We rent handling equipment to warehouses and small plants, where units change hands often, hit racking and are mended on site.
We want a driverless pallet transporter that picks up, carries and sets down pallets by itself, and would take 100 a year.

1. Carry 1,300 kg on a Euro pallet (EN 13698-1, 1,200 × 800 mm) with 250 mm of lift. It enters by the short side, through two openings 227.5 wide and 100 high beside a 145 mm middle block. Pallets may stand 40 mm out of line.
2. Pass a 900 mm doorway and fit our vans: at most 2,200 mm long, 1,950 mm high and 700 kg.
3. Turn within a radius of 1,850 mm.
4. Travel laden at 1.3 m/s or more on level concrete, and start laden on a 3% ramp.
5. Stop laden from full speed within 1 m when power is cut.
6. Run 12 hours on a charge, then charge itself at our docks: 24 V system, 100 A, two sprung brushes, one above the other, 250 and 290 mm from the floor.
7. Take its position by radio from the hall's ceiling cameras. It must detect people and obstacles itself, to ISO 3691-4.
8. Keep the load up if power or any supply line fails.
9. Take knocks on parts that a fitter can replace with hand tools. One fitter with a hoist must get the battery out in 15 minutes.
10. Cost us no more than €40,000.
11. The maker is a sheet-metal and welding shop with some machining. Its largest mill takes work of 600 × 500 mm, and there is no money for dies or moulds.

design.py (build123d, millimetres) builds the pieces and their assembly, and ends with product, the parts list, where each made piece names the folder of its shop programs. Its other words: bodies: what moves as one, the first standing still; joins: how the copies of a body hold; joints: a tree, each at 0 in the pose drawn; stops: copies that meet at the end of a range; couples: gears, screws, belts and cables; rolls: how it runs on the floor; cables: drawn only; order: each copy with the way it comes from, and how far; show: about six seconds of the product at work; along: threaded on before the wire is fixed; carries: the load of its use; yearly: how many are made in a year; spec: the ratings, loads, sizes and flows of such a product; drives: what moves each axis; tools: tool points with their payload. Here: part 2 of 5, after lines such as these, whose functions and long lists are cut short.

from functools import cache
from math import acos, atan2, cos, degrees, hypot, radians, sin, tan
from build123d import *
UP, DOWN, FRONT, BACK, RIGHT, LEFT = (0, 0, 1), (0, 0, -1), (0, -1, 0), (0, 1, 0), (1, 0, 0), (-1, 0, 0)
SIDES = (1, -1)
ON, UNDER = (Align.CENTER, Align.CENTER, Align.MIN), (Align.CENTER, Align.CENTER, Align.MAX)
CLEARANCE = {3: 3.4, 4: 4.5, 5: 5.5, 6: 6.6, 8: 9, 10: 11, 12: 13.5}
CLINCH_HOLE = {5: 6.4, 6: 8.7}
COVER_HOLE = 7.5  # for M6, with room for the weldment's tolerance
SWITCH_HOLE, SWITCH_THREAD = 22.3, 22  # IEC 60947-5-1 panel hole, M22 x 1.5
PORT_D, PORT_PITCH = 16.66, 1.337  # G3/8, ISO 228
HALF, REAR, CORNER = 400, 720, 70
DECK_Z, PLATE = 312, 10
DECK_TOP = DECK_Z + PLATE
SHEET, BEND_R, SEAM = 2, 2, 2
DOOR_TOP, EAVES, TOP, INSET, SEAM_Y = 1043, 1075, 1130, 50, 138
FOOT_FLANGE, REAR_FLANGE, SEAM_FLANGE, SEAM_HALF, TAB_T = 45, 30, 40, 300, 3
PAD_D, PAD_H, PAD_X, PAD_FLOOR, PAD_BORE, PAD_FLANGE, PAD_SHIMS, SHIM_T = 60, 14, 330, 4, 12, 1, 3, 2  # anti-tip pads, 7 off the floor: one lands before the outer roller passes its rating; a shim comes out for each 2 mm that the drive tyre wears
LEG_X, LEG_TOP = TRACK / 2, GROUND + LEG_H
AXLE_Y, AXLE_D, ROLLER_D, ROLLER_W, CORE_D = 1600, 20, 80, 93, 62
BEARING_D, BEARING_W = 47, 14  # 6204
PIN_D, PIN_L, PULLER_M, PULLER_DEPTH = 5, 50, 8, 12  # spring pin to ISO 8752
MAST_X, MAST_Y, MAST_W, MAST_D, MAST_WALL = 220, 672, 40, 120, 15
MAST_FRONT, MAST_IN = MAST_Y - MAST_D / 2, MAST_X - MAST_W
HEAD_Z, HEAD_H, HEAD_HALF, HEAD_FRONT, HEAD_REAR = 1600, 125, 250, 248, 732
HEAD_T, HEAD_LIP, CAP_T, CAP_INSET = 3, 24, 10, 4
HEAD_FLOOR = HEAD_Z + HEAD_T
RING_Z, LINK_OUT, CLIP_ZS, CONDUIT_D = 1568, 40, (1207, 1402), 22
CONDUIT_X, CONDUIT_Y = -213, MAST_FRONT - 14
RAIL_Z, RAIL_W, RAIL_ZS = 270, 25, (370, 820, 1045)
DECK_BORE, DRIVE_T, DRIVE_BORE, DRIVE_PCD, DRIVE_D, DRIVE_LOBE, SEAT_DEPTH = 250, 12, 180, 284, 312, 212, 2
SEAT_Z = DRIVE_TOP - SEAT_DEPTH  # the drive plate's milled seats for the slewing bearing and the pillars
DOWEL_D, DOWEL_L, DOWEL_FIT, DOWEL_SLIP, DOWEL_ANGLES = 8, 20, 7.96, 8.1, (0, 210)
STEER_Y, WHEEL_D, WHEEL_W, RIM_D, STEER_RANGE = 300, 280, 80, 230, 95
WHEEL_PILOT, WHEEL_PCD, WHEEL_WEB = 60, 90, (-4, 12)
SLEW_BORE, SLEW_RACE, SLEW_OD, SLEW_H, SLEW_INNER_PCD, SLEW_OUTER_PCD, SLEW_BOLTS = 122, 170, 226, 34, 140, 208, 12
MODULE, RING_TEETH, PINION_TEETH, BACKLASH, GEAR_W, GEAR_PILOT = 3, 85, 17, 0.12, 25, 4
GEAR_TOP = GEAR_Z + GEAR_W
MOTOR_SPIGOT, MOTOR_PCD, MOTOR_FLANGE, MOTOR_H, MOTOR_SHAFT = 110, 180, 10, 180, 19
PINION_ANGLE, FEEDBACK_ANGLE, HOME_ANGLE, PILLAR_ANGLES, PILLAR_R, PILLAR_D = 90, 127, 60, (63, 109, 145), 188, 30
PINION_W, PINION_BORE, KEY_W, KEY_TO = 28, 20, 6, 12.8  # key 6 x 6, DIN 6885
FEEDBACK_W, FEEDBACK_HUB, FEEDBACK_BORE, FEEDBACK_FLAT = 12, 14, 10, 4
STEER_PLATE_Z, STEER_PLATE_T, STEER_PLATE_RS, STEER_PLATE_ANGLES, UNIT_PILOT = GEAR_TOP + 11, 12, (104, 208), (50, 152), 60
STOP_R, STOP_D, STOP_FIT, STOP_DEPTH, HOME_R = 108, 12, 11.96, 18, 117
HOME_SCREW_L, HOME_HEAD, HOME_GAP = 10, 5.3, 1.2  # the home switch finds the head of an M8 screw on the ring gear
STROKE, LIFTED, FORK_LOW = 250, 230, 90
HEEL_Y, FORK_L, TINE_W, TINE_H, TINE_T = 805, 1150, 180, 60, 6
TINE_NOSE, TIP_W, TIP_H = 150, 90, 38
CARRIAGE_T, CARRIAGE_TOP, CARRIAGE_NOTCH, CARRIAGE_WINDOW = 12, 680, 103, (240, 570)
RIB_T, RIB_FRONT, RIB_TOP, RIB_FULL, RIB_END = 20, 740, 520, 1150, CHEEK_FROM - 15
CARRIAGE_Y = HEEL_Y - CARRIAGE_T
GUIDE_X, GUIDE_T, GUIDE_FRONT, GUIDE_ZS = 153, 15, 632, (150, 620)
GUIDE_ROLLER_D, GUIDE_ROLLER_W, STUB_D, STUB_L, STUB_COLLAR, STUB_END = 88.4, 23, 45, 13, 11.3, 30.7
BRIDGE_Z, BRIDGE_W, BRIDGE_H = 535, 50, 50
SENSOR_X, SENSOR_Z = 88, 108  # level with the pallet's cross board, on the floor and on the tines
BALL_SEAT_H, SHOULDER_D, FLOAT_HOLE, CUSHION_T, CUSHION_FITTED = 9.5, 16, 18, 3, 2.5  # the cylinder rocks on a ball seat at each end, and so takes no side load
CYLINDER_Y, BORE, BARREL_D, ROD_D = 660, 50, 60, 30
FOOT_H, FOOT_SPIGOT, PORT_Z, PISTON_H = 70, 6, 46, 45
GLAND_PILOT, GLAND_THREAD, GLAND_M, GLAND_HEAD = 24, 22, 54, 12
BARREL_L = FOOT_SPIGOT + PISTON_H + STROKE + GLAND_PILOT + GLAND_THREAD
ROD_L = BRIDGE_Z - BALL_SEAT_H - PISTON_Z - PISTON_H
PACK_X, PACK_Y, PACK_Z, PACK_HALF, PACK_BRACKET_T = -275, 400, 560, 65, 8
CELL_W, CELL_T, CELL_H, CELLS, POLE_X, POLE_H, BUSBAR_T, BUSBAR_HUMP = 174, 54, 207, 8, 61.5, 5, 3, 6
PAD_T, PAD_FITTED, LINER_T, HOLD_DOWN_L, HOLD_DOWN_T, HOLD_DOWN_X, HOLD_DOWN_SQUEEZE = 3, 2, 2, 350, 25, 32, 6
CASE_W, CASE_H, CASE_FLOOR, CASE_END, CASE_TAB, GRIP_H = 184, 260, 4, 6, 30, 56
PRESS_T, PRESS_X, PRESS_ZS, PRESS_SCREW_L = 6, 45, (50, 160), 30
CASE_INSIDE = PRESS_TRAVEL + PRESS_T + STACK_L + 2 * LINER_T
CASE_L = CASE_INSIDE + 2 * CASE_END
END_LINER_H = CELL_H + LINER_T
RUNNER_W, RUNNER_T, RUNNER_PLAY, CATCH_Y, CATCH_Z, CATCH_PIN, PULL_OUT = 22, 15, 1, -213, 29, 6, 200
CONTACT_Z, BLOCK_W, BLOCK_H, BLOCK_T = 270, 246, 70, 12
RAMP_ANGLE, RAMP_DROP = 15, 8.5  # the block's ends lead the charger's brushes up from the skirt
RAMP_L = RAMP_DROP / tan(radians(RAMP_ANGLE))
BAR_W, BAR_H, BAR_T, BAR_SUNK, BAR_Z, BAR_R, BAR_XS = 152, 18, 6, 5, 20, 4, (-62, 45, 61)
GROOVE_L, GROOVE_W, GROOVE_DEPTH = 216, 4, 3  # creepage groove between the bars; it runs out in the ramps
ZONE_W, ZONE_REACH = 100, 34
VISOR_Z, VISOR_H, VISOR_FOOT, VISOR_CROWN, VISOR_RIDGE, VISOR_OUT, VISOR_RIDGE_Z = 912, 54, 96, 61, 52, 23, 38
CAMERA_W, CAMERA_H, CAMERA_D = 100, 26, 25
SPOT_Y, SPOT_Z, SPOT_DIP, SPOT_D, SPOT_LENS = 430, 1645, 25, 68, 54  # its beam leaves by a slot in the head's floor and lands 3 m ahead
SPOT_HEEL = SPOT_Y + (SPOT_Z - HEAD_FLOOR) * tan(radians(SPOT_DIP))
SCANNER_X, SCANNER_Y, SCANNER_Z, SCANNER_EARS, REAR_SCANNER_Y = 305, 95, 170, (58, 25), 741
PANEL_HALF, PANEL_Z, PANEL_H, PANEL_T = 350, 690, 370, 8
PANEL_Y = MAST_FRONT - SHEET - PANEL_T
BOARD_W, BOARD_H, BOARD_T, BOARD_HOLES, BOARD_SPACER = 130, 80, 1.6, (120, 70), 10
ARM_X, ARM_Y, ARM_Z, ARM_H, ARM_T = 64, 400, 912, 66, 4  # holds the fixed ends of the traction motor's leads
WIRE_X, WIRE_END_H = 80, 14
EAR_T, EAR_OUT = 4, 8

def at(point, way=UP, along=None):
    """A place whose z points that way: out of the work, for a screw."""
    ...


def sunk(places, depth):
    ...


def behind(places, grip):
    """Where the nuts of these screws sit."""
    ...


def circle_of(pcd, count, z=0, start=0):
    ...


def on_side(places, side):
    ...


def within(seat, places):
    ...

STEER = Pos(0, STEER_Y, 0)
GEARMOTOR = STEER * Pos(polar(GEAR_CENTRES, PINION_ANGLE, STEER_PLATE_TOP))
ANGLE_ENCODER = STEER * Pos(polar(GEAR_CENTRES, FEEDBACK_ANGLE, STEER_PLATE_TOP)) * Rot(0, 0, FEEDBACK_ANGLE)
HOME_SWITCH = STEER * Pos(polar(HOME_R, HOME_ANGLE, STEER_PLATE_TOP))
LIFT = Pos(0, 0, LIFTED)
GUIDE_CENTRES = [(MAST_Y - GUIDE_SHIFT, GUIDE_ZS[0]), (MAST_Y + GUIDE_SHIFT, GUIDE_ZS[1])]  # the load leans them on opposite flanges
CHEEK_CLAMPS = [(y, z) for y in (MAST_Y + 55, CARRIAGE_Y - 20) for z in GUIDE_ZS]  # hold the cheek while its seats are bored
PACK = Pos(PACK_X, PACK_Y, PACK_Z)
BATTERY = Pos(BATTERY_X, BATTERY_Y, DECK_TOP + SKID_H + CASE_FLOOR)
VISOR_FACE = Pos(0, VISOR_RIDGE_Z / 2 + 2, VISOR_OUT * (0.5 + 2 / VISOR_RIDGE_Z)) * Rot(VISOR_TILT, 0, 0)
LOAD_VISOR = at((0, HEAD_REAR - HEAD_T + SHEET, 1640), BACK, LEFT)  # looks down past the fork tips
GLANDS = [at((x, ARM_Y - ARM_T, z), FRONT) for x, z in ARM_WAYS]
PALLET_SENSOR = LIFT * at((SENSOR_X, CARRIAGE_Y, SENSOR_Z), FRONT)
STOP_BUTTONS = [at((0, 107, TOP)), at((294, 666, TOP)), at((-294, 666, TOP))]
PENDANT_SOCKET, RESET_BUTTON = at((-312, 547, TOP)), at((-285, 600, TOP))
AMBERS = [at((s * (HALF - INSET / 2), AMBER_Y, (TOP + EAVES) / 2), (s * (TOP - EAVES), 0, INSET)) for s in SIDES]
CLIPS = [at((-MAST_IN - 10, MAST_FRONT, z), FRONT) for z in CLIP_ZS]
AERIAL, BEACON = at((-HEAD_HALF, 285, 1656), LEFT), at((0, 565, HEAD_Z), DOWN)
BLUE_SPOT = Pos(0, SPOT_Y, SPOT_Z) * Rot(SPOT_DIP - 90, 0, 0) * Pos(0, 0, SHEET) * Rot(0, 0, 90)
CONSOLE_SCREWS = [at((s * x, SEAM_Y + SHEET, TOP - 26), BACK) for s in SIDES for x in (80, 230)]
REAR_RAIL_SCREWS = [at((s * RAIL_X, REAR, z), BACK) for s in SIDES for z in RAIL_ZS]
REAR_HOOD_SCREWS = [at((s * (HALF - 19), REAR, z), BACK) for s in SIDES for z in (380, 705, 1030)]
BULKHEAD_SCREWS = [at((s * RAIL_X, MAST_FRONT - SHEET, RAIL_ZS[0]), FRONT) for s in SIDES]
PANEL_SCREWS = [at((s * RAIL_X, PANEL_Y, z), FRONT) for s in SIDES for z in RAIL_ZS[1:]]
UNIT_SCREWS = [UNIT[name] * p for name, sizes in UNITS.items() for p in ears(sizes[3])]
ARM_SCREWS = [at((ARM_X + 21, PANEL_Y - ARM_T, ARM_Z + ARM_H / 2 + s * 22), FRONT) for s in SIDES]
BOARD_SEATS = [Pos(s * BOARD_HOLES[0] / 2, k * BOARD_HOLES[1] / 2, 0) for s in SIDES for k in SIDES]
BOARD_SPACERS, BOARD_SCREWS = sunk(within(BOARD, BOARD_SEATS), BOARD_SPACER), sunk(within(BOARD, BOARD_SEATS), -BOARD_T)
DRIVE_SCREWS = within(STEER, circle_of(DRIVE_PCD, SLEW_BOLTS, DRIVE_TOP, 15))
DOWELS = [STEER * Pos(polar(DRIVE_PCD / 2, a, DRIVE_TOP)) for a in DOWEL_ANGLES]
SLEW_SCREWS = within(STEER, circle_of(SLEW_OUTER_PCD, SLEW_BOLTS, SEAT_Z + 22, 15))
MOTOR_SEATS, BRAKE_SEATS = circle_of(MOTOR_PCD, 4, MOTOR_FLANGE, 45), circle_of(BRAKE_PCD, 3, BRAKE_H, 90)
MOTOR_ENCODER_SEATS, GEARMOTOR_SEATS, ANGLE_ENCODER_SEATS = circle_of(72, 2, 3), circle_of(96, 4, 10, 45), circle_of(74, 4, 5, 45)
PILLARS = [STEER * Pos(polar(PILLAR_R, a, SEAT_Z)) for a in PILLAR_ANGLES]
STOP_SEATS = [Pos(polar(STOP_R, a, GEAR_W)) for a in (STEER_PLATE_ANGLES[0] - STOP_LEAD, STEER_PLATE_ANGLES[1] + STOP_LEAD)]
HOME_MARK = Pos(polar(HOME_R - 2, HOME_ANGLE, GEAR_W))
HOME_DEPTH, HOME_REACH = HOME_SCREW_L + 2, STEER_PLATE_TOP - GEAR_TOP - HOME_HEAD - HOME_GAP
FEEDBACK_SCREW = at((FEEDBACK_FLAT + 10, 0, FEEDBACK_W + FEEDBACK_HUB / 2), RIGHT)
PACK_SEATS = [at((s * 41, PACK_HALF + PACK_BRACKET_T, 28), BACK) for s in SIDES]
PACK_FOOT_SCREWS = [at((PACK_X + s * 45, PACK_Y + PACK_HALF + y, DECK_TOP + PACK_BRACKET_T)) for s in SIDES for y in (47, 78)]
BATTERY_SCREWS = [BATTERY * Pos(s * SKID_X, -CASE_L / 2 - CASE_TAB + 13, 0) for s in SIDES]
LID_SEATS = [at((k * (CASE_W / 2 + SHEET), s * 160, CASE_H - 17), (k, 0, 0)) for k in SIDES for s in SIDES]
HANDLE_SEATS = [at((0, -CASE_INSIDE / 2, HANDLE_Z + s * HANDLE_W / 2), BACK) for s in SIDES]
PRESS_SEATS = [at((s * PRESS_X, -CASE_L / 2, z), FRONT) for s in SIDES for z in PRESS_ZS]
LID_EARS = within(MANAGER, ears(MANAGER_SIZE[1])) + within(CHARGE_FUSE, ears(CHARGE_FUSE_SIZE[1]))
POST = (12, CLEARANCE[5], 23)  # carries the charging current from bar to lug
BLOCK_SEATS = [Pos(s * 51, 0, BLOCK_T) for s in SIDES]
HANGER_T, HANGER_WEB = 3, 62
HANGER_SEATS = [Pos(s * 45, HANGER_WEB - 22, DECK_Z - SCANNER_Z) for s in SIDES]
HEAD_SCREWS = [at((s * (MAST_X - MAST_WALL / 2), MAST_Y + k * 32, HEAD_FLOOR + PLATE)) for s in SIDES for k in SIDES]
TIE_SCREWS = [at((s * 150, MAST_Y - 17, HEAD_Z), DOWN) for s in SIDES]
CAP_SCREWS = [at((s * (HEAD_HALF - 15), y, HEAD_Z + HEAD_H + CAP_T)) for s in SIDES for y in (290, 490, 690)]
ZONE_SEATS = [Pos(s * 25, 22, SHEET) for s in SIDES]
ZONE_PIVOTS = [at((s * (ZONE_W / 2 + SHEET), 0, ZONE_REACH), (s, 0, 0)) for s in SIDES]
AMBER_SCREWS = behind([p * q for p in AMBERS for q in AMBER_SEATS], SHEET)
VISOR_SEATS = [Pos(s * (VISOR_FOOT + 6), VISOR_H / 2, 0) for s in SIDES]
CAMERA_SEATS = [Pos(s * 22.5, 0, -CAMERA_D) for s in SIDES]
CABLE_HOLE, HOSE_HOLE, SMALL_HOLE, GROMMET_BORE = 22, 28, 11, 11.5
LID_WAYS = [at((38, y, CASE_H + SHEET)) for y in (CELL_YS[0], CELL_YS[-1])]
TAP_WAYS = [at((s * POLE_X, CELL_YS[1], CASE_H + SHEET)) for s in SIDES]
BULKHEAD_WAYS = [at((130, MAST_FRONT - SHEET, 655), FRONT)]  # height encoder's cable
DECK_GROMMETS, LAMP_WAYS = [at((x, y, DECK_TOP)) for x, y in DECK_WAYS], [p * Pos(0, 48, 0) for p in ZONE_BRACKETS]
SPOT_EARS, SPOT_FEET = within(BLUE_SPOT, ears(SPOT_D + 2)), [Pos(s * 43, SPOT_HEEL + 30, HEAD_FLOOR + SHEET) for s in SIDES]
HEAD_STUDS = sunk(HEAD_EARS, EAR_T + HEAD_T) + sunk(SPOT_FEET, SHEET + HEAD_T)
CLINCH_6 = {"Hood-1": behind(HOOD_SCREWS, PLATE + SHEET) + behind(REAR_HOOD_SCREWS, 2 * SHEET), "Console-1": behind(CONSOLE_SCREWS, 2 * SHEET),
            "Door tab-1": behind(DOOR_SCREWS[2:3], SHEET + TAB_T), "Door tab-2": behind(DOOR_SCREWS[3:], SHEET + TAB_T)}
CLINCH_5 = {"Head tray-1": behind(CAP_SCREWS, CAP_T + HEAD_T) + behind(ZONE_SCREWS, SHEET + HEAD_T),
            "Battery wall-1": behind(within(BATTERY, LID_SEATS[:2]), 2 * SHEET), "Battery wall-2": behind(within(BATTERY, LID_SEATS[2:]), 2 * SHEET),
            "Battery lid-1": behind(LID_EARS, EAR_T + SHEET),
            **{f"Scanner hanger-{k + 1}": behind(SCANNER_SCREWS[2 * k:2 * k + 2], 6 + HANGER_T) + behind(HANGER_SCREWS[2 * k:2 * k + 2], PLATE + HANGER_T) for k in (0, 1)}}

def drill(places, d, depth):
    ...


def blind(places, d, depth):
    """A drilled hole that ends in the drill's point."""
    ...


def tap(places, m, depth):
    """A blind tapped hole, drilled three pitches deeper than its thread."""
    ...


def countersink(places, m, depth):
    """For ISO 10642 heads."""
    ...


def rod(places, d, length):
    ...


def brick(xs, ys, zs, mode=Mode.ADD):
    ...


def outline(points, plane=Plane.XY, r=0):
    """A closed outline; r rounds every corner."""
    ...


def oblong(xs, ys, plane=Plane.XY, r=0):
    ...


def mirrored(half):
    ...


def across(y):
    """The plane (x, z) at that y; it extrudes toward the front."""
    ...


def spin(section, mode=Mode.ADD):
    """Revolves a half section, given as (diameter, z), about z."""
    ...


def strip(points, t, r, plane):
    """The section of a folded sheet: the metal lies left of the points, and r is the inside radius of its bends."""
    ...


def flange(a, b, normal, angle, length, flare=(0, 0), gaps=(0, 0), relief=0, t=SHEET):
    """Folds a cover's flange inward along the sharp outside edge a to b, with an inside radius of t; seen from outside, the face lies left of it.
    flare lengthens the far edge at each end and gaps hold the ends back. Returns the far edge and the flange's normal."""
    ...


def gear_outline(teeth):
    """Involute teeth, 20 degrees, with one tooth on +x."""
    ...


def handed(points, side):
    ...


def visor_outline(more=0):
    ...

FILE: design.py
def make_door_tab():
    with BuildPart() as part:
        extrude(oblong((-20, 20), (-16, 47), r=3), -TAB_T)
        drill([Pos()], CLINCH_HOLE[6], TAB_T)
    return part.part


def make_hood():
    """Sides, slopes and top in one piece, notched for the mast."""
    front, rear, room = SEAM_Y + SEAM, REAR - SHEET, CONDUIT_D / 2 + 1
    half = [(HALF - FOOT_FLANGE, DECK_TOP), (HALF, DECK_TOP), (HALF, EAVES), (HALF - INSET, TOP)]
    notch = [(MAST_X + 2, REAR + 9), (MAST_X + 2, MAST_FRONT - 3), (CONDUIT_X + room, MAST_FRONT - 3), (CONDUIT_X + room, CONDUIT_Y - room), (CONDUIT_X - room, CONDUIT_Y - room), (CONDUIT_X - room, REAR + 9)]
    with BuildPart() as part:
        extrude(strip(mirrored(half), SHEET, BEND_R, across(rear)), rear - front)
        extrude(outline(notch, Plane.XY.offset(TOP), 3), -SHEET, mode=Mode.SUBTRACT)
        flange((-SEAM_HALF, SEAM_Y, TOP), (SEAM_HALF, SEAM_Y, TOP), UP, 90, SEAM_FLANGE, relief=SHEET)
        for s in SIDES:
            ends = [(s * HALF, rear, z) for z in (DECK_TOP + 42, EAVES - 25)][::s]
            flange(*ends, (s, 0, 0), 90, REAR_FLANGE, relief=SHEET)
        drill(STOP_BUTTONS[1:] + [PENDANT_SOCKET, RESET_BUTTON], SWITCH_HOLE, SHEET)
        drill(CLINCH_6["Hood-1"], CLINCH_HOLE[6], SHEET)
        drill(CONSOLE_SCREWS, CLEARANCE[6], SHEET)
        drill(AMBER_SCREWS, CLEARANCE[4], SHEET)
        drill(AMBERS, 14, SHEET)
    return part.part


def make_rear_panel():
    """Drawn as the right one; the left one is the same blank turned over."""
    with BuildPart() as part:
        extrude(outline([(MAST_X + 2, DECK_TOP), (HALF, DECK_TOP), (HALF, EAVES), (HALF - INSET, TOP), (MAST_X + 2, TOP)], r=2), SHEET / 2, both=True)
        drill([Pos(p.position.X, p.position.Z, SHEET / 2) for p in on_side(REAR_RAIL_SCREWS + REAR_HOOD_SCREWS, 1)], COVER_HOLE, SHEET)
    return part.part


def make_bulkhead():
    with BuildPart() as part:
        extrude(oblong((-MAST_X - RAIL_W, MAST_X + RAIL_W), (DECK_TOP, TOP - SHEET - 1), across(MAST_FRONT), 3), SHEET)
        drill(BULKHEAD_SCREWS + sunk(PANEL_SCREWS, PANEL_T), COVER_HOLE, SHEET)
        drill(BULKHEAD_WAYS, CABLE_HOLE, SHEET)
    return part.part


def make_camera_hood():
    """Goes through the door from inside; the camera looks down out of its slanted face."""
    foot = [Vector(x, y, 0) for x, y in visor_outline()]
    ridge = [Vector(s * VISOR_RIDGE, VISOR_RIDGE_Z, VISOR_OUT) for s in SIDES]
    facets = [foot[::-1], [foot[0], foot[1], ridge[0]], [foot[1], foot[2], ridge[1], ridge[0]], [foot[2], foot[3], ridge[1]], [foot[3], foot[0], ridge[0], ridge[1]]]
    with BuildPart() as part:
        add(Solid(Shell([Face(Wire.make_polygon(f)) for f in facets])).fix())
        extrude(outline(visor_outline()), -SHEET)
        extrude(oblong((-VISOR_FOOT - 15, VISOR_FOOT + 15), (-6, VISOR_H + 6), Plane.XY.offset(-SHEET), 6), -EAR_T)
        extrude(oblong((-CAMERA_W / 2 - 4, CAMERA_W / 2 + 4), (-CAMERA_H / 2 - 3, CAMERA_H / 2 + 2), Plane(VISOR_FACE).offset(-14), 4), 14 - CAMERA_D - EAR_T)
        with BuildSketch(Plane(VISOR_FACE)):
            SlotOverall(CAMERA_W + 0.8, CAMERA_H + 0.8)
        extrude(amount=-CAMERA_D, mode=Mode.SUBTRACT)
        drill(within(VISOR_FACE, CAMERA_SEATS), CLEARANCE[3], EAR_T)
        drill([VISOR_FACE * Pos(0, 0, -CAMERA_D)], 14, EAR_T)
        drill(sunk(VISOR_SEATS, SHEET), CLEARANCE[4], EAR_T)
    return part.part


def make_camera_bezel():
    slant = hypot(VISOR_OUT, VISOR_RIDGE_Z)
    middle = slant * (0.5 + 2 / VISOR_RIDGE_Z)
    with BuildPart() as part:
        extrude(outline(mirrored([(VISOR_FOOT - 3, 2 - middle), (VISOR_RIDGE, slant - middle)])), SHEET)
        with BuildSketch():
            SlotOverall(CAMERA_W + 0.8, CAMERA_H + 0.8)
        extrude(amount=SHEET, mode=Mode.SUBTRACT)
    return part.part


# ---------------------------------------------------------------- head

def make_head_tray():
    top, back = HEAD_Z + HEAD_H, 2 * HEAD_T
    beam, spread = SPOT_Y - (SPOT_Z - HEAD_Z) / tan(radians(SPOT_DIP)), SPOT_LENS / 2 / sin(radians(SPOT_DIP))
    with BuildPart() as part:
        extrude(oblong((-HEAD_HALF, HEAD_HALF), (HEAD_FRONT, HEAD_REAR), Plane.XY.offset(HEAD_Z)), HEAD_T)
        for s in SIDES:
            flange(*[(x, HEAD_REAR if s > 0 else HEAD_FRONT, HEAD_Z) for x in (-s * HEAD_HALF, s * HEAD_HALF)], DOWN, 90, HEAD_H, gaps=(back + 0.5, back + 0.5), t=HEAD_T)
            flange(*[(s * HEAD_HALF, y, HEAD_Z) for y in (HEAD_REAR, HEAD_FRONT)[::s]], DOWN, 90, HEAD_H, gaps=(back + 0.5, back + 0.5), t=HEAD_T)
            brick((s * HEAD_HALF, s * (HEAD_HALF - HEAD_T)), (HEAD_FRONT + HEAD_T + 0.4, HEAD_REAR - HEAD_T - 0.4), (HEAD_Z + back + HEAD_T, top))
            brick((1 - HEAD_HALF, HEAD_HALF - 1), (HEAD_REAR - HEAD_T, HEAD_REAR) if s > 0 else (HEAD_FRONT, HEAD_FRONT + HEAD_T), (HEAD_Z + back + HEAD_T, top))
            flange(*[(s * HEAD_HALF, y, top) for y in (HEAD_REAR - HEAD_T - 0.4, HEAD_FRONT + HEAD_T + 0.4)[::s]], (s, 0, 0), 90, HEAD_LIP, t=HEAD_T)
        drill(sunk(HEAD_SCREWS, PLATE), CLEARANCE[8], HEAD_T)
        drill(TIE_SCREWS, CLEARANCE[6], HEAD_T)
        drill([at((CONDUIT_X, CONDUIT_Y, HEAD_Z), DOWN)], CONDUIT_D + 4, HEAD_T)
        drill([AERIAL, BEACON], SWITCH_HOLE, HEAD_T)
        extrude(oblong((-SPOT_LENS / 2 - 3, SPOT_LENS / 2 + 3), (beam - spread - 2, beam + spread + 8), Plane.XY.offset(HEAD_Z), 15), HEAD_T, mode=Mode.SUBTRACT)
        extrude(outline(visor_outline(0.6), Plane(LOAD_VISOR).offset(-SHEET)), HEAD_T, mode=Mode.SUBTRACT)
        drill(behind(HEAD_STUDS, 0), 4, HEAD_T)
        drill(CLINCH_5["Head tray-1"], CLINCH_HOLE[5], HEAD_T)
        drill(LAMP_WAYS, SMALL_HOLE, HEAD_T)
    return part.part


def make_head_tie():
    """Joins the uprights' tops, and comes off to let the carriage out."""
    with BuildPart() as part:
        extrude(outline(mirrored([(100, -25), (170, -48), (MAST_X + 4, -48), (MAST_X + 4, 48), (170, 48), (100, 25)]), r=5), PLATE)
        drill([Pos(p.position.X, p.position.Y - MAST_Y, PLATE) for p in HEAD_SCREWS], CLEARANCE[8], PLATE)
        drill([Pos(p.position.X, p.position.Y - MAST_Y, PLATE) for p in TIE_SCREWS], 6, PLATE)
    return part.part


def make_head_cap():
    with BuildPart() as part:
        extrude(oblong((CAP_INSET - HEAD_HALF, HEAD_HALF - CAP_INSET), (HEAD_FRONT + 1, HEAD_REAR - 1), Plane.XY.offset(HEAD_Z + HEAD_H), 4), CAP_T)
        drill(CAP_SCREWS, CLEARANCE[5], CAP_T)
    return part.part


def make_lamp_bracket():
    half, reach = ZONE_W / 2 + SHEET, ZONE_REACH + 12
    with BuildPart() as part:
        extrude(strip([(-half, reach), (-half, 0), (half, 0), (half, reach)], SHEET, BEND_R, across(36)), 56)
        extrude(outline([(36, 14), (36, reach), (10, reach)], Plane.YZ), half, both=True, mode=Mode.SUBTRACT)
        drill(ZONE_SEATS, CLEARANCE[5], SHEET)
        drill(ZONE_PIVOTS, CLEARANCE[5], SHEET)
    return part.part


def make_spot_bracket():
    """Aims the blue spot forward and down."""
    crown = (SPOT_Y - 40 * sin(radians(SPOT_DIP)), SPOT_Z + 40 * cos(radians(SPOT_DIP)))
    with BuildPart() as part:
        extrude(strip([crown, (SPOT_HEEL, HEAD_FLOOR), (SPOT_HEEL + 42, HEAD_FLOOR)], SHEET, BEND_R, Plane.YZ), 54, both=True)
        drill([BLUE_SPOT], SPOT_LENS + 2, SHEET)
        drill(sunk(SPOT_EARS, EAR_T), 4, SHEET)
        drill(SPOT_FEET, CLEARANCE[4], SHEET)
    return part.part


def make_scanner_hanger():
    half, drop, back = SCANNER_EARS[0] + 10, DECK_Z - SCANNER_Z, HANGER_WEB + HANGER_T
    with BuildPart() as part:
        extrude(strip([(5, 0), (back, 0), (back, drop), (back - 40, drop)], HANGER_T, HANGER_T, Plane.YZ), half, both=True)
        drill([at((s * SCANNER_EARS[0], SCANNER_EARS[1], HANGER_T)) for s in SIDES] + HANGER_SEATS, CLINCH_HOLE[5], HANGER_T)
    return part.part


# ---------------------------------------------------------------- carriage weldment

def make_tine():
    """An open channel that nests over the leg and runs on under the carriage plate; its origin is the top of its heel.
    Top and walls narrow at the nose, which steers a pallet that stands aside. Cut from the cold-forming grade, S355MC."""
    # the seams between walls and nose are welded and dressed, and drawn as they leave the brake
    half, root, bend, seam = TINE_W / 2, RIB_FRONT - HEEL_Y, 2 * TINE_T, 4
    slant = atan2(half - TIP_W / 2, TINE_NOSE)
    edge = [(half, root), (half, FORK_L - TINE_NOSE), (TIP_W / 2, FORK_L)]
    with BuildPart() as part:
        extrude(outline(mirrored(edge + [(TIP_W / 2 - bend * cos(slant), FORK_L - bend * sin(slant))])), -TINE_T)
        for s in SIDES:
            flange(*handed(edge[:2], s), UP, 90, TINE_H, gaps=(0, seam)[::s], t=TINE_T)
            *ends, normal = flange(*handed(edge[1:], s), UP, 90, TINE_H, t=TINE_T)
            neck, tip = ends[::s]
            extrude(Face(Wire.make_polygon([neck, tip, tip + Vector(0, 0, TINE_H - TIP_H)])), TINE_T, dir=-normal, mode=Mode.SUBTRACT)
            brick((s * (half - bend), s * (half - bend - RIB_T - 0.4)), (root, -CARRIAGE_T), (-TINE_T, 0), Mode.SUBTRACT)  # the rib comes up through it
    return part.part


def make_rib():
    """Runs inside the tine and up the carriage plate, and carries the load round the heel. x is the vehicle's y, y its z."""
    top, low = FORK_LOW - TINE_T, FORK_LOW - TINE_H
    with BuildPart() as part:
        extrude(outline([(RIB_FRONT + 15, low), (RIB_FULL, low), (RIB_END, top - 15), (RIB_END, top), (CARRIAGE_Y, top), (CARRIAGE_Y, RIB_TOP), (CARRIAGE_Y - 18, RIB_TOP), (RIB_FRONT, RIB_TOP - 300), (RIB_FRONT, low + 15)]), RIB_T)
    return part.part


def make_carriage_plate():
    """The rear scanner looks through its notch, over the pallet sensor's ear. The toe of its weld across each tine is ground smooth."""
    half, sensor = LEG_X + TINE_W / 2, LIFT.inverse() * PALLET_SENSOR
    with BuildPart() as part:
        extrude(outline(mirrored([(CARRIAGE_NOTCH - 20, FORK_LOW + 70), (CARRIAGE_NOTCH, FORK_LOW), (half, FORK_LOW), (half, RIB_TOP + 20), (GUIDE_X + GUIDE_T + 25, CARRIAGE_TOP)]), across(HEEL_Y), 4), CARRIAGE_T)
        extrude(oblong((SENSOR_X - 17, CARRIAGE_NOTCH + 17), (FORK_LOW, SENSOR_Z + 15), across(HEEL_Y), 8), CARRIAGE_T)
        extrude(oblong((-90, 90), CARRIAGE_WINDOW, across(HEEL_Y), 30), CARRIAGE_T, mode=Mode.SUBTRACT)
        drill([sensor], 18, CARRIAGE_T)  # M18 x 1
    return part.part


def make_guide_cheek():
    """Reaches into the mast and carries two rollers. x is the vehicle's y, y its z."""
    low, high = GUIDE_ZS[0] - 50, GUIDE_ZS[1] + 50
    with BuildPart() as part:
        extrude(outline([(GUIDE_FRONT + 20, low), (CARRIAGE_Y, low), (CARRIAGE_Y, high), (GUIDE_FRONT + 20, high), (GUIDE_FRONT, high - 20), (GUIDE_FRONT, BRIDGE_Z - 25),
                         (MAST_Y + 45, BRIDGE_Z - 110), (MAST_Y + 45, low + 180), (GUIDE_FRONT, low + 95), (GUIDE_FRONT, low + 20)]), GUIDE_T)
        drill([Pos(y, z, GUIDE_T) for y, z in GUIDE_CENTRES], STUB_D, GUIDE_T)
        drill([Pos(y, z, GUIDE_T) for y, z in CHEEK_CLAMPS], 9, GUIDE_T)
    return part.part


def make_bridge():
    with BuildPart() as part:
        Box(2 * GUIDE_X, BRIDGE_W, BRIDGE_H, align=ON)
        drill([Pos(0, 0, BRIDGE_H)], FLOAT_HOLE, BRIDGE_H)
        tap([Pos(WIRE_X, 0, BRIDGE_H)], 4, 10)
    return part.part


# ---------------------------------------------------------------- lift cylinder

SEAL_Z, SEAL_W, SEAL_ROOT, STUD_L = 20, 8, 40, 22
BAND_Z, BAND_W, BAND_ROOT = 5, 9.7, 47  # the guide band runs in the oil, under the seal
BUSH_D, BUSH_L = 34, 40  # wrapped bush, ISO 3547
RING_GROOVE_Z, RING_GROOVE_W, RING_GROOVE_D, WIPER_D, WIPER_H = 7, 3.4, 46, 40, 7
FOOT_RECESS = (36, 2)  # lets the oil under the piston when it is down
PISTON_D = BORE - 0.5  # only band and seal touch the bore
LEAD_ANGLE, VENT_RELIEF_D, VENT_RELIEF_W = 20, 53, 8  # the relief is wider than the seal's free lip, which so passes the vent without touching it
VENT_Z, LEAD_Z = BARREL_L - GLAND_THREAD - GLAND_PILOT - 6, BARREL_L - GLAND_THREAD - 3
VENT = at((0, -BARREL_D / 2, VENT_Z), FRONT)
CHROME_UM = 20
ROD_FIT = ROD_D - 0.08  # as ground; chromed it is 29.96, within f7, and has 0.04 of play in the bush, which closes to 30.00 in its seat
ROD_NECK, ROD_FLATS, ROD_NECK_L, ROD_CONE = 28, 24, 14, 3  # the neck stays 5 above the wiper with the forks down
SPANNER_HOLE = (5, 6)  # one pin spanner turns gland and piston
GLAND_L, GLAND_BORE = GLAND_PILOT + GLAND_THREAD + GLAND_HEAD, ROD_D + 0.5


def ramp(d):
    """The length of a lead-in from that diameter to the bore."""
    return (d - BORE) / 2 / tan(radians(LEAD_ANGLE))


def make_cylinder_foot():
    port = [at((2 - BARREL_D / 2, 0, PORT_Z), LEFT)]
    with BuildPart() as part:
        spin([(0, 0), (BARREL_D - 2, 0), (BARREL_D, 1), (BARREL_D, FOOT_H), (BORE - 0.2, FOOT_H), (BORE - 0.2, FOOT_H + FOOT_SPIGOT - 1), (BORE - 2.2, FOOT_H + FOOT_SPIGOT), (0, FOOT_H + FOOT_SPIGOT)])
        tap([at((0, 0, 0), DOWN)], 12, 21)
        blind([Pos(0, 0, FOOT_H + FOOT_SPIGOT)], 10, 36)
        drill([Pos(0, 0, FOOT_H + FOOT_SPIGOT)], *FOOT_RECESS)
        drill(sunk(port, -3), 22, 3)
        drill(port, PORT_D, 12)
        blind(port, 15.25, 23)
    return part.part


def make_cylinder_barrel():
    """Honed tube; the rod side breathes through a filter in the M5 hole, which opens into a relief above the seal's travel. The ramps are polished into the bore."""
    low, high = VENT_Z - VENT_RELIEF_W / 2, VENT_Z + VENT_RELIEF_W / 2
    with BuildPart() as part:
        spin([(BORE, 0), (BARREL_D, 0), (BARREL_D, BARREL_L), (GLAND_M, BARREL_L), (GLAND_M, LEAD_Z), (BORE, LEAD_Z - ramp(GLAND_M)),
              (BORE, high + ramp(VENT_RELIEF_D)), (VENT_RELIEF_D, high), (VENT_RELIEF_D, low), (BORE, low - ramp(VENT_RELIEF_D))])
        drill([VENT], 5, 8)
    return part.part


def make_cylinder_gland():
    pilot, head = BORE - 0.06, GLAND_PILOT + GLAND_THREAD
    with BuildPart() as part:
        spin([(GLAND_BORE, 0), (pilot - 2, 0), (pilot, 1), (pilot, GLAND_PILOT), (GLAND_M - 2, GLAND_PILOT), (GLAND_M, GLAND_PILOT + 1), (GLAND_M, head - 3), (GLAND_M - 2.4, head - 3), (GLAND_M - 2.4, head),
              (BARREL_D, head), (BARREL_D, GLAND_L - 1), (BARREL_D - 2, GLAND_L), (WIPER_D, GLAND_L), (WIPER_D, GLAND_L - WIPER_H), (GLAND_BORE, GLAND_L - WIPER_H)])
        spin([(RING_GROOVE_D, RING_GROOVE_Z), (BORE, RING_GROOVE_Z), (BORE, RING_GROOVE_Z + RING_GROOVE_W), (RING_GROOVE_D, RING_GROOVE_Z + RING_GROOVE_W)], Mode.SUBTRACT)
        drill([at((0, 0, 0), DOWN)], BUSH_D, BUSH_L + 1)
        blind(circle_of(50, 2, GLAND_L), *SPANNER_HOLE)
    return part.part


def make_piston():
    d = PISTON_D
    with BuildPart() as part:
        spin([(0, 0), (d - 2, 0), (d, 1), (d, PISTON_H - 1), (d - 2, PISTON_H), (13, PISTON_H), (13, PISTON_H + 4), (16, PISTON_H + 4), (16, PISTON_H + STUD_L - 1.5), (13, PISTON_H + STUD_L), (0, PISTON_H + STUD_L)])
        for root, z, width in ((BAND_ROOT, BAND_Z, BAND_W), (SEAL_ROOT, SEAL_Z, SEAL_W)):
            spin([(root, z), (BORE, z), (BORE, z + width), (root, z + width)], Mode.SUBTRACT)
        blind(behind(circle_of(30, 2), 0), *SPANNER_HOLE)
    return part.part


def make_piston_rod():
    """A spanner holds it by the flats while the piston and the rod screw are tightened; they lie on a neck, so that bush and wiper pass clear of their edges."""
    neck = ROD_L - ROD_NECK_L
    with BuildPart() as part:
        spin([(0, 0), (ROD_D - 2, 0), (ROD_FIT, 1), (ROD_FIT, neck - ROD_CONE), (ROD_NECK, neck), (ROD_NECK, ROD_L - 0.5), (ROD_NECK - 1, ROD_L), (0, ROD_L)])
        for s in SIDES:
            brick((s * ROD_FLATS / 2, s * ROD_D), (-ROD_D, ROD_D), (neck, ROD_L), Mode.SUBTRACT)
        tap([at((0, 0, 0), DOWN)], 16, STUD_L + 3)
        tap([Pos(0, 0, ROD_L)], 12, 23)
    return part.part


def make_pack_bracket():
    """Its origin is the power pack's."""
    foot = DECK_TOP - PACK_Z
    with BuildPart() as part:
        extrude(strip([(PACK_HALF, 55), (PACK_HALF, foot), (PACK_HALF + 92, foot)], PACK_BRACKET_T, 10, Plane.YZ), PACK_HALF, both=True)
        drill(PACK_SEATS, CLEARANCE[10], PACK_BRACKET_T)
        drill(within(PACK.inverse(), PACK_FOOT_SCREWS), CLEARANCE[8], PACK_BRACKET_T)
    return part.part

# ---------------------------------------------------------------- steering

def make_drive_plate():
    """About the steering axis. It carries the seats of the slewing bearing and the pillars, so that no fit of the steering lies in the weldment; two dowels keep the steering's zero."""
    top = lambda places: [Pos(p.position.X, p.position.Y - STEER_Y, DRIVE_T) for p in places]
    start, end = PILLAR_ANGLES[0] - 9, PILLAR_ANGLES[-1] + 9
    with BuildPart() as part:
        rod([Pos()], DRIVE_D, DRIVE_T)
        revolve(oblong((DRIVE_PCD / 2, DRIVE_LOBE), (0, DRIVE_T), Plane.XZ).rotate(Axis.Z, start), Axis.Z, end - start)
        fillet([e for e in part.edges().filter_by(Axis.Z) if e.center().Y > 1], 12)
        drill(top([STEER]), DRIVE_BORE, DRIVE_T)
        drill(top([STEER]), SLEW_OD, SEAT_DEPTH)
        drill(top(PILLARS), PILLAR_D, SEAT_DEPTH)
        drill(top(SLEW_SCREWS + PILLARS), 8, DRIVE_T)
        drill(top(DRIVE_SCREWS), CLEARANCE[8], DRIVE_T)
        drill(top(DOWELS), DOWEL_FIT, DRIVE_T)
    return part.part


def make_ring_gear():
    """Also the traction motor's flange: piloted in the slewing bearing below, and bored for the motor above."""
    bolts = circle_of(SLEW_INNER_PCD, SLEW_BOLTS, GEAR_W)
    with BuildPart() as part:
        extrude(gear_outline(RING_TEETH), GEAR_W, dir=UP)
        spin([(0, 0), (0, -GEAR_PILOT), (SLEW_BORE - 1.05, -GEAR_PILOT), (SLEW_BORE - 0.05, 0.5 - GEAR_PILOT), (SLEW_BORE - 0.05, 0)])
        spin([(0, -GEAR_PILOT), (MOTOR_SPIGOT, -GEAR_PILOT), (MOTOR_SPIGOT, GEAR_W - 0.5), (MOTOR_SPIGOT + 1, GEAR_W), (0, GEAR_W)], Mode.SUBTRACT)
        drill(bolts, CLEARANCE[8], GEAR_W)
        drill(bolts, 14, 11)
        drill(sunk(MOTOR_SEATS, MOTOR_FLANGE - GEAR_W), 8, GEAR_W)
        drill(STOP_SEATS, STOP_FIT, GEAR_W)
        tap([HOME_MARK], 8, HOME_DEPTH)
    return part.part


def make_steering_pinion():
    with BuildPart() as part:
        extrude(gear_outline(PINION_TEETH), PINION_W, dir=UP)
        drill([Pos(0, 0, PINION_W)], PINION_BORE, PINION_W)
        brick((0, KEY_TO), (-KEY_W / 2, KEY_W / 2), (0, PINION_W), Mode.SUBTRACT)
    return part.part


def make_feedback_pinion():
    with BuildPart() as part:
        extrude(gear_outline(PINION_TEETH), FEEDBACK_W, dir=UP)
        rod([Pos(0, 0, FEEDBACK_W)], FEEDBACK_BORE + 18, FEEDBACK_HUB)
        drill([Pos(0, 0, FEEDBACK_W + FEEDBACK_HUB)], FEEDBACK_BORE, FEEDBACK_W + FEEDBACK_HUB)
        drill([FEEDBACK_SCREW], 5, 11)
    return part.part


def make_steering_plate():
    """About the steering axis; its two ends are the steering stops. The pillars sit in bored seats here and in the drive plate, which fixes both meshes."""
    top = lambda places: [Pos(p.position.X, p.position.Y - STEER_Y, STEER_PLATE_T) for p in places]
    (inner, outer), (start, end) = STEER_PLATE_RS, STEER_PLATE_ANGLES
    with BuildPart() as part:
        revolve(oblong((inner, outer), (0, STEER_PLATE_T), Plane.XZ).rotate(Axis.Z, start), Axis.Z, end - start)
        drill(top([GEARMOTOR, ANGLE_ENCODER]), UNIT_PILOT, STEER_PLATE_T)
        drill(top(PILLARS), CLEARANCE[8], STEER_PLATE_T)
        drill(behind(top(PILLARS), STEER_PLATE_T), PILLAR_D, SEAT_DEPTH)
        drill(top(within(GEARMOTOR, GEARMOTOR_SEATS)), 6, STEER_PLATE_T)
        drill(top(within(ANGLE_ENCODER, ANGLE_ENCODER_SEATS)), 4, STEER_PLATE_T)
        drill(top([HOME_SWITCH]), 12, STEER_PLATE_T)  # M12 x 1
    return part.part


PILLAR = (PILLAR_D - 0.05, CLEARANCE[8], STEER_PLATE_Z + SEAT_DEPTH - SEAT_Z)
PINION_DISC = (30, CLEARANCE[6], 4)


# ---------------------------------------------------------------- battery, contacts, electrical panel

def make_battery_floor():
    with BuildPart() as part:
        extrude(oblong((-CASE_W / 2 - 4, CASE_W / 2 + 4), (-CASE_L / 2 - CASE_TAB, CASE_L / 2 + CASE_TAB - 5), r=5), -CASE_FLOOR)
        with BuildSketch(), Locations(*within(BATTERY.inverse(), BATTERY_SCREWS)):
            SlotOverall(CLEARANCE[8] + 2 * RUNNER_PLAY, CLEARANCE[8])
        extrude(amount=-CASE_FLOOR, mode=Mode.SUBTRACT)
    return part.part


def make_battery_runner():
    """Guides the battery between the skids; x is 0 on the guiding edge. The catch rides over its nose, drops into the notch, and stops the battery before it can tip."""
    front, nose, notch = -CASE_L / 2 - 20, CASE_L / 2 + 14, (CATCH_Y - CATCH_PIN, CATCH_Y + PULL_OUT + CATCH_PIN / 2)
    with BuildPart() as part:
        extrude(outline([(0, front), (RUNNER_W, front), (RUNNER_W, nose), (16, nose), (0, nose - 80), (0, notch[1]), (7, notch[1]), (7, notch[0]), (0, notch[0])]), RUNNER_T / 2, both=True)
    return part.part


def make_battery_wall():
    with BuildPart() as part:
        extrude(oblong((-CASE_INSIDE / 2, CASE_INSIDE / 2), (0, CASE_H - BEND_R), Plane.YZ.offset(CASE_W / 2)), -SHEET)
        drill(sunk(LID_SEATS[:2], SHEET), CLINCH_HOLE[5], SHEET)
    return part.part


def make_battery_end():
    """Bears the push of the cells; the slot above the lid takes a hand or a hook. One plate serves both ends, and the front one takes the handle and the pressure screws."""
    top, face = CASE_H + SHEET, across(-CASE_INSIDE / 2)
    with BuildPart() as part:
        extrude(outline(mirrored([(CASE_W / 2, 0), (CASE_W / 2, top), (70, top + GRIP_H)]), face), CASE_END)
        extrude(oblong((-55, 55), (top + 6, top + GRIP_H - 16), face, 15), CASE_END, mode=Mode.SUBTRACT)
        countersink(HANDLE_SEATS, 6, CASE_END)
        drill(PRESS_SEATS, 6, CASE_END)
    return part.part


def make_pressure_plate():
    """Drawn back, it lets the cells in and out one by one; four screws then drive it up and squeeze the pads by a third."""
    with BuildPart() as part:
        extrude(oblong((-CELL_W / 2, CELL_W / 2), (-END_LINER_H / 2, END_LINER_H / 2), r=4), PRESS_T)
    return part.part


def make_liner(width, length=CASE_INSIDE - 2):
    """Keeps the cells' cans off the steel."""
    with BuildPart() as part:
        Box(length, width, LINER_T, align=ON)
    return part.part


FLOOR_LINER_W, SIDE_LINER_W = CELL_W, CELL_H + 2 * LINER_T


def make_cell_pad():
    """Squeezed on each face of each cell: it insulates, holds the stack, and gives as the cells swell."""
    with BuildPart() as part:
        Box(CELL_W - 2, CELL_H - 2, PAD_T, align=ON)
    return part.part


def make_hold_down():
    """The lid presses it onto the cells."""
    with BuildPart() as part:
        Box(HOLD_DOWN_L, CASE_H - LINER_T - CELL_H + HOLD_DOWN_SQUEEZE, HOLD_DOWN_T, align=(Align.CENTER, Align.MAX, Align.CENTER))
    return part.part


def make_battery_lid():
    """A channel between the end plates."""
    x, top = CASE_W / 2 + SHEET, CASE_H + SHEET
    with BuildPart() as part:
        extrude(strip(mirrored([(x, top - 30), (x, top)]), SHEET, BEND_R, Plane.XZ), CASE_INSIDE / 2 - 0.5, both=True)
        drill(LID_SEATS, CLEARANCE[5], SHEET)
        drill(sunk(within(BATTERY.inverse(), LID_EARS), EAR_T), CLINCH_HOLE[5], SHEET)
        drill(LID_WAYS, CABLE_HOLE, SHEET)
        drill(TAP_WAYS, SMALL_HOLE, SHEET)
    return part.part


def make_contact_block():
    with BuildPart() as part:
        Box(BLOCK_W, BLOCK_H, BLOCK_T, align=ON)
        with BuildSketch(Plane.XY.offset(BLOCK_T)):
            with GridLocations(0, 2 * BAR_Z, 1, 2):
                RectangleRounded(BAR_W + 1, BAR_H + 1, BAR_R + 0.5)
        extrude(amount=-BAR_SUNK, mode=Mode.SUBTRACT)
        drill([Pos(x, s * BAR_Z, BLOCK_T) for s in SIDES for x in BAR_XS[:2]], CLEARANCE[5], BLOCK_T)
        drill([Pos(BAR_XS[2], s * BAR_Z, BLOCK_T) for s in SIDES], POST[0] + 0.5, BLOCK_T)
        countersink(BLOCK_SEATS, 5, BLOCK_T)
        with BuildSketch(Plane.XY.offset(BLOCK_T)):
            SlotOverall(GROOVE_L, GROOVE_W)
        extrude(amount=-GROOVE_DEPTH, mode=Mode.SUBTRACT)
        for s in SIDES:
            extrude(outline([(s * (BLOCK_W / 2 - RAMP_L), BLOCK_T), (s * BLOCK_W / 2, BLOCK_T), (s * BLOCK_W / 2, BLOCK_T - RAMP_DROP)], Plane.XZ), BLOCK_H, both=True, mode=Mode.SUBTRACT)
    return part.part


def make_contact_bar():
    with BuildPart() as part:
        with BuildSketch():
            RectangleRounded(BAR_W, BAR_H, BAR_R)
        extrude(amount=BAR_T)
        countersink([Pos(x, 0, BAR_T) for x in BAR_XS], 5, BAR_T)
    return part.part


def make_electrical_panel():
    with BuildPart() as part:
        extrude(oblong((-PANEL_HALF, PANEL_HALF), (PANEL_Z, PANEL_Z + PANEL_H), across(PANEL_Y + PANEL_T), 8), PANEL_T)
        drill(PANEL_SCREWS, COVER_HOLE, PANEL_T)
        drill(sunk(UNIT_SCREWS, EAR_T), 4, PANEL_T)
        drill(BOARD_SPACERS, 3, PANEL_T)
        drill(sunk(ARM_SCREWS, ARM_T), 5, PANEL_T)
    return part.part


def make_cable_arm():
    with BuildPart() as part:
        extrude(strip([(ARM_X + 30, PANEL_Y), (ARM_X, PANEL_Y), (ARM_X, ARM_Y), (-ARM_X - 2, ARM_Y)], ARM_T, ARM_T, Plane.XY.offset(ARM_Z)), ARM_H)
        drill(ARM_SCREWS, CLEARANCE[5], ARM_T)
        drill(GLANDS, 16, ARM_T)  # M16 x 1.5
    return part.part


def make_stop_board():
    with BuildPart() as part:
        Box(BOARD_W, BOARD_H, BOARD_T, align=ON)
        drill(sunk(BOARD_SEATS, -BOARD_T), 3.2, BOARD_T)
    return part.part


# ---------------------------------------------------------------- standard parts

def socket(af, top, depth):
    with BuildSketch(Plane.XY.offset(top)) as sketch:
        RegularPolygon(af / 2, 6, major_radius=False)
    extrude(sketch.sketch, -depth, mode=Mode.SUBTRACT)


def hexagon(af, z, height):
    with BuildSketch(Plane.XY.offset(z)) as sketch:
        RegularPolygon(af / 2, 6, major_radius=False)
    extrude(sketch.sketch, height)


def shank(m, length):
    return [(0, -length), (m - 1, -length), (m, 0.5 - length)]


@cache
def cap_screw(m, length):
    head, key = {3: (5.5, 2.5), 4: (7, 3), 5: (8.5, 4), 6: (10, 5), 8: (13, 6), 10: (16, 8), 12: (18, 10)}[m]
    with BuildPart() as part:
        spin(shank(m, length) + [(m, 0), (head, 0), (head, 0.9 * m), (0.9 * head, m), (0, m)])
        socket(key, m, 0.55 * m)
    return part.part


def make_home_screw():
    """ISO 4017, M8."""
    with BuildPart() as part:
        spin(shank(8, HOME_SCREW_L) + [(8, 0), (0, 0)])
        hexagon(13, 0, HOME_HEAD)
    return part.part


@cache
def button_screw(m, length):
    head, height, key = {4: (7.6, 2.2, 2.5), 5: (9.5, 2.75, 3), 6: (10.5, 3.3, 4), 8: (14, 4.4, 5)}[m]
    with BuildPart() as part:
        spin(shank(m, length) + [(m, 0), (head, 0), (head, 0.15 * height), (0.9 * head, 0.4 * height), (0.7 * head, 0.75 * height), (0.46 * head, height), (0, height)])
        socket(key, height, 0.6 * height)
    return part.part


@cache
def countersunk_screw(m, length):
    with BuildPart() as part:
        spin(shank(m, length) + [(m, -0.62 * m), (2.24 * m, 0), (0, 0)])
        socket(0.6 * m, 0, 0.44 * m)
    return part.part


@cache
def set_screw(m, length):
    with BuildPart() as part:
        spin(shank(m, length) + [(m, 0), (0, 0)])
        socket(m / 2, 0, 0.75 * m)
    return part.part


def shoulder_screw(length):
    """ISO 7379, 16 with an M12 end."""
    with BuildPart() as part:
        spin(shank(12, length + 18) + [(12, -length), (SHOULDER_D, -length), (SHOULDER_D, 0), (24, 0), (24, 10), (22, 11), (0, 11)])
        socket(8, 11, 6)
    return part.part


BALL_R, BALL_RIM = 22, 1.3  # DIN 6319 for M16
BALL_CENTRE = Pos(0, 0, BALL_SEAT_H - BALL_RIM + (BALL_R ** 2 - 15 ** 2) ** 0.5)


def make_ball_washer():
    with BuildPart() as part:
        spin([(17, 0), (30, 0), (30, BALL_SEAT_H), (17, BALL_SEAT_H)])
        with Locations(BALL_CENTRE):
            Sphere(BALL_R, mode=Mode.INTERSECT)
    return part.part


def make_ball_seat():
    with BuildPart() as part:
        spin([(19, 0), (30, 0), (30, 6.2), (19, 6.2)])
        with Locations(BALL_CENTRE):
            Sphere(BALL_R, mode=Mode.SUBTRACT)
    return part.part


@cache
def nut(m, af, height):
    with BuildPart() as part:
        hexagon(af, 0, height)
        drill([Pos(0, 0, height)], m, height)
    return part.part


@cache
def clinch_nut(m):
    body, height = {5: (8.7, 2), 6: (11, 4)}[m]
    with BuildPart() as part:
        spin([(m, -0.9), (CLINCH_HOLE[m], -0.9), (CLINCH_HOLE[m], 0), (body, 0), (body, height), (m, height)])
    return part.part


@cache
def ring(bore, outside, height):
    """Washers, bearing rings, seals, pins and studs."""
    with BuildPart() as part:
        spin([(bore, 0), (outside, 0), (outside, height), (bore, height)])
    return part.part


def make_spring_pin():
    """Drawn as it sits, sprung into its hole."""
    with BuildPart() as part:
        spin([(PIN_D - 2, 0), (PIN_D - 0.6, 0), (PIN_D, -1), (PIN_D, 1 - PIN_L), (PIN_D - 0.6, -PIN_L), (PIN_D - 2, -PIN_L)])
        brick((0, PIN_D), (-0.2, 0.2), (0, -PIN_L), Mode.SUBTRACT)
    return part.part


def make_o_ring():
    with BuildPart() as part:
        Torus(23.75, 1.25)
    return part.part


def make_piston_seal():
    """Drawn free: its lip is wider than the bore."""
    with BuildPart() as part:
        spin([(SEAL_ROOT, 0), (BORE + 1.8, 0), (BORE + 1.8, 2), (BORE - 0.2, SEAL_W - 1), (SEAL_ROOT, SEAL_W - 1)])
    return part.part


def make_pad_sleeve():
    top = PAD_FLOOR + PAD_FLANGE
    with BuildPart() as part:
        spin([(CLEARANCE[8], 0), (PAD_BORE - 0.2, 0), (PAD_BORE - 0.2, PAD_FLOOR), (15.5, PAD_FLOOR), (15.5, top), (CLEARANCE[8], top)])
    return part.part


def make_guide_band():
    """Cut from strip; it springs open over the piston."""
    with BuildPart() as part:
        add(ring(BAND_ROOT, BORE - 0.06, BAND_W - 0.2))
        brick((0, BORE), (-1, 1), (0, BAND_W), Mode.SUBTRACT)
    return part.part


@cache
def grommet(hole, bore, wall):
    with BuildPart() as part:
        spin([(bore, 2), (hole + 2, 2), (hole + 5, 0), (hole, 0), (hole, -wall), (hole + 2, -wall), (hole - 1, -wall - 2), (bore, -wall - 2)])
    return part.part


def make_board_spacer():
    with BuildPart() as part:
        hexagon(5.5, 0, BOARD_SPACER)
        rod([Pos(0, 0, -5)], 3, 5)
        drill([Pos(0, 0, BOARD_SPACER)], 3, 7)
    return part.part


def make_fitting():
    with BuildPart() as part:
        spin([(0, -10), (PORT_D, -10), (PORT_D, 0), (21, 0), (21, 3), (17, 3), (17, 38), (0, 38)])
        hexagon(19, 3, 9)
        hexagon(19, 16, 10)
        drill([Pos(0, 0, 38)], 8, 48)
    return part.part


def make_burst_valve():
    """Shuts if the hose bursts, so that the load stays up."""
    with BuildPart() as part:
        spin([(0, -10), (PORT_D, -10), (PORT_D, 0), (21, 0), (21, 3), (17, 3), (17, 38), (0, 38)])
        hexagon(22, 3, 24)
        drill([Pos(0, 0, 38)], 8, 48)
    return part.part


def make_breather():
    with BuildPart() as part:
        spin([(0, -4), (5, -4), (5, 0), (7, 0), (7, 5), (5, 8), (0, 8)])
        hexagon(8, 0, 3)
        drill([at((0, 0, -4), DOWN)], 2.5, 8)
    return part.part


def make_cable_gland():
    with BuildPart() as part:
        spin([(0, -8), (16, -8), (16, 0), (18, 0), (18, 17), (13, 22), (0, 22)])
        hexagon(20, 0, 4)
        hexagon(20, 8, 8)
        drill([Pos(0, 0, 22)], 9.2, 30)
    return part.part


def make_wire_end():
    with BuildPart() as part:
        spin(shank(4, 8) + [(4, WIRE_END_H - 5), (2, WIRE_END_H), (0, WIRE_END_H)])
        hexagon(7, 0, 4)
    return part.part


def make_lifting_ring():
    with BuildPart() as part:
        spin([(0, -14), (12, -14), (12, 0), (34, 0), (34, 14), (26, 20), (26, LINK_OUT + 4), (16, LINK_OUT + 10), (0, LINK_OUT + 10)])
        hexagon(32, 2, 10)
        with BuildLine(Plane.XY.offset(LINK_OUT)) as link:
            for s, y in ((1, -9), (-1, -45)):
                CenterArc((0, y), 21, 90 - 90 * s, 180)
                Line((s * 21, -45), (s * 21, -9))
        with BuildSketch(Plane((21, -45, LINK_OUT), z_dir=BACK)):
            Circle(5.5)
        sweep(path=link.line)
    return part.part


def make_conduit_clip():
    x, z = CONDUIT_X - CLIPS[0].position.X, MAST_FRONT - CONDUIT_Y
    with BuildPart() as part:
        rod([Pos()], 20, 4)
        brick((x, 0), (-7, 7), (0, 2))
        rod([at((x, -7, z), BACK)], 2 * z - 0.4, 14)
        drill([at((x, 7, z), BACK)], CONDUIT_D, 14)
        drill([Pos(0, 0, 4)], CLEARANCE[5], 4)
    return part.part


# ---------------------------------------------------------------- wheels and drive units

def make_tyre(outside, inside, width):
    edge = width / 20
    with BuildPart() as part:
        spin([(inside, -width / 2), (outside - 2 * edge, -width / 2), (outside, edge - width / 2), (outside, width / 2 - edge), (outside - 2 * edge, width / 2), (inside, width / 2)])
    return part.part


def make_roller_core():
    half, seat, fit = ROLLER_W / 2, ROLLER_W / 2 - BEARING_W, BEARING_D - 0.015
    with BuildPart() as part:
        spin([(fit, -half), (CORE_D, -half), (CORE_D, half), (fit, half), (fit, seat), (41, seat), (41, -seat), (fit, -seat)])
    return part.part


def make_wheel_hub():
    half, (a, b) = WHEEL_W / 2, WHEEL_WEB
    with BuildPart() as part:
        spin([(WHEEL_PILOT, a), (RIM_D - 34, a), (RIM_D - 18, a - 8), (RIM_D - 14, -half), (RIM_D, -half), (RIM_D, half), (RIM_D - 14, half), (RIM_D - 18, b + 8), (RIM_D - 34, b), (WHEEL_PILOT, b)])
        drill(circle_of(WHEEL_PCD, 5, b), CLEARANCE[12], b - a)
    return part.part


STAGE_Z, STAGE_W, SLEEVE_TOP = 290, 14, GEAR_TOP - 9
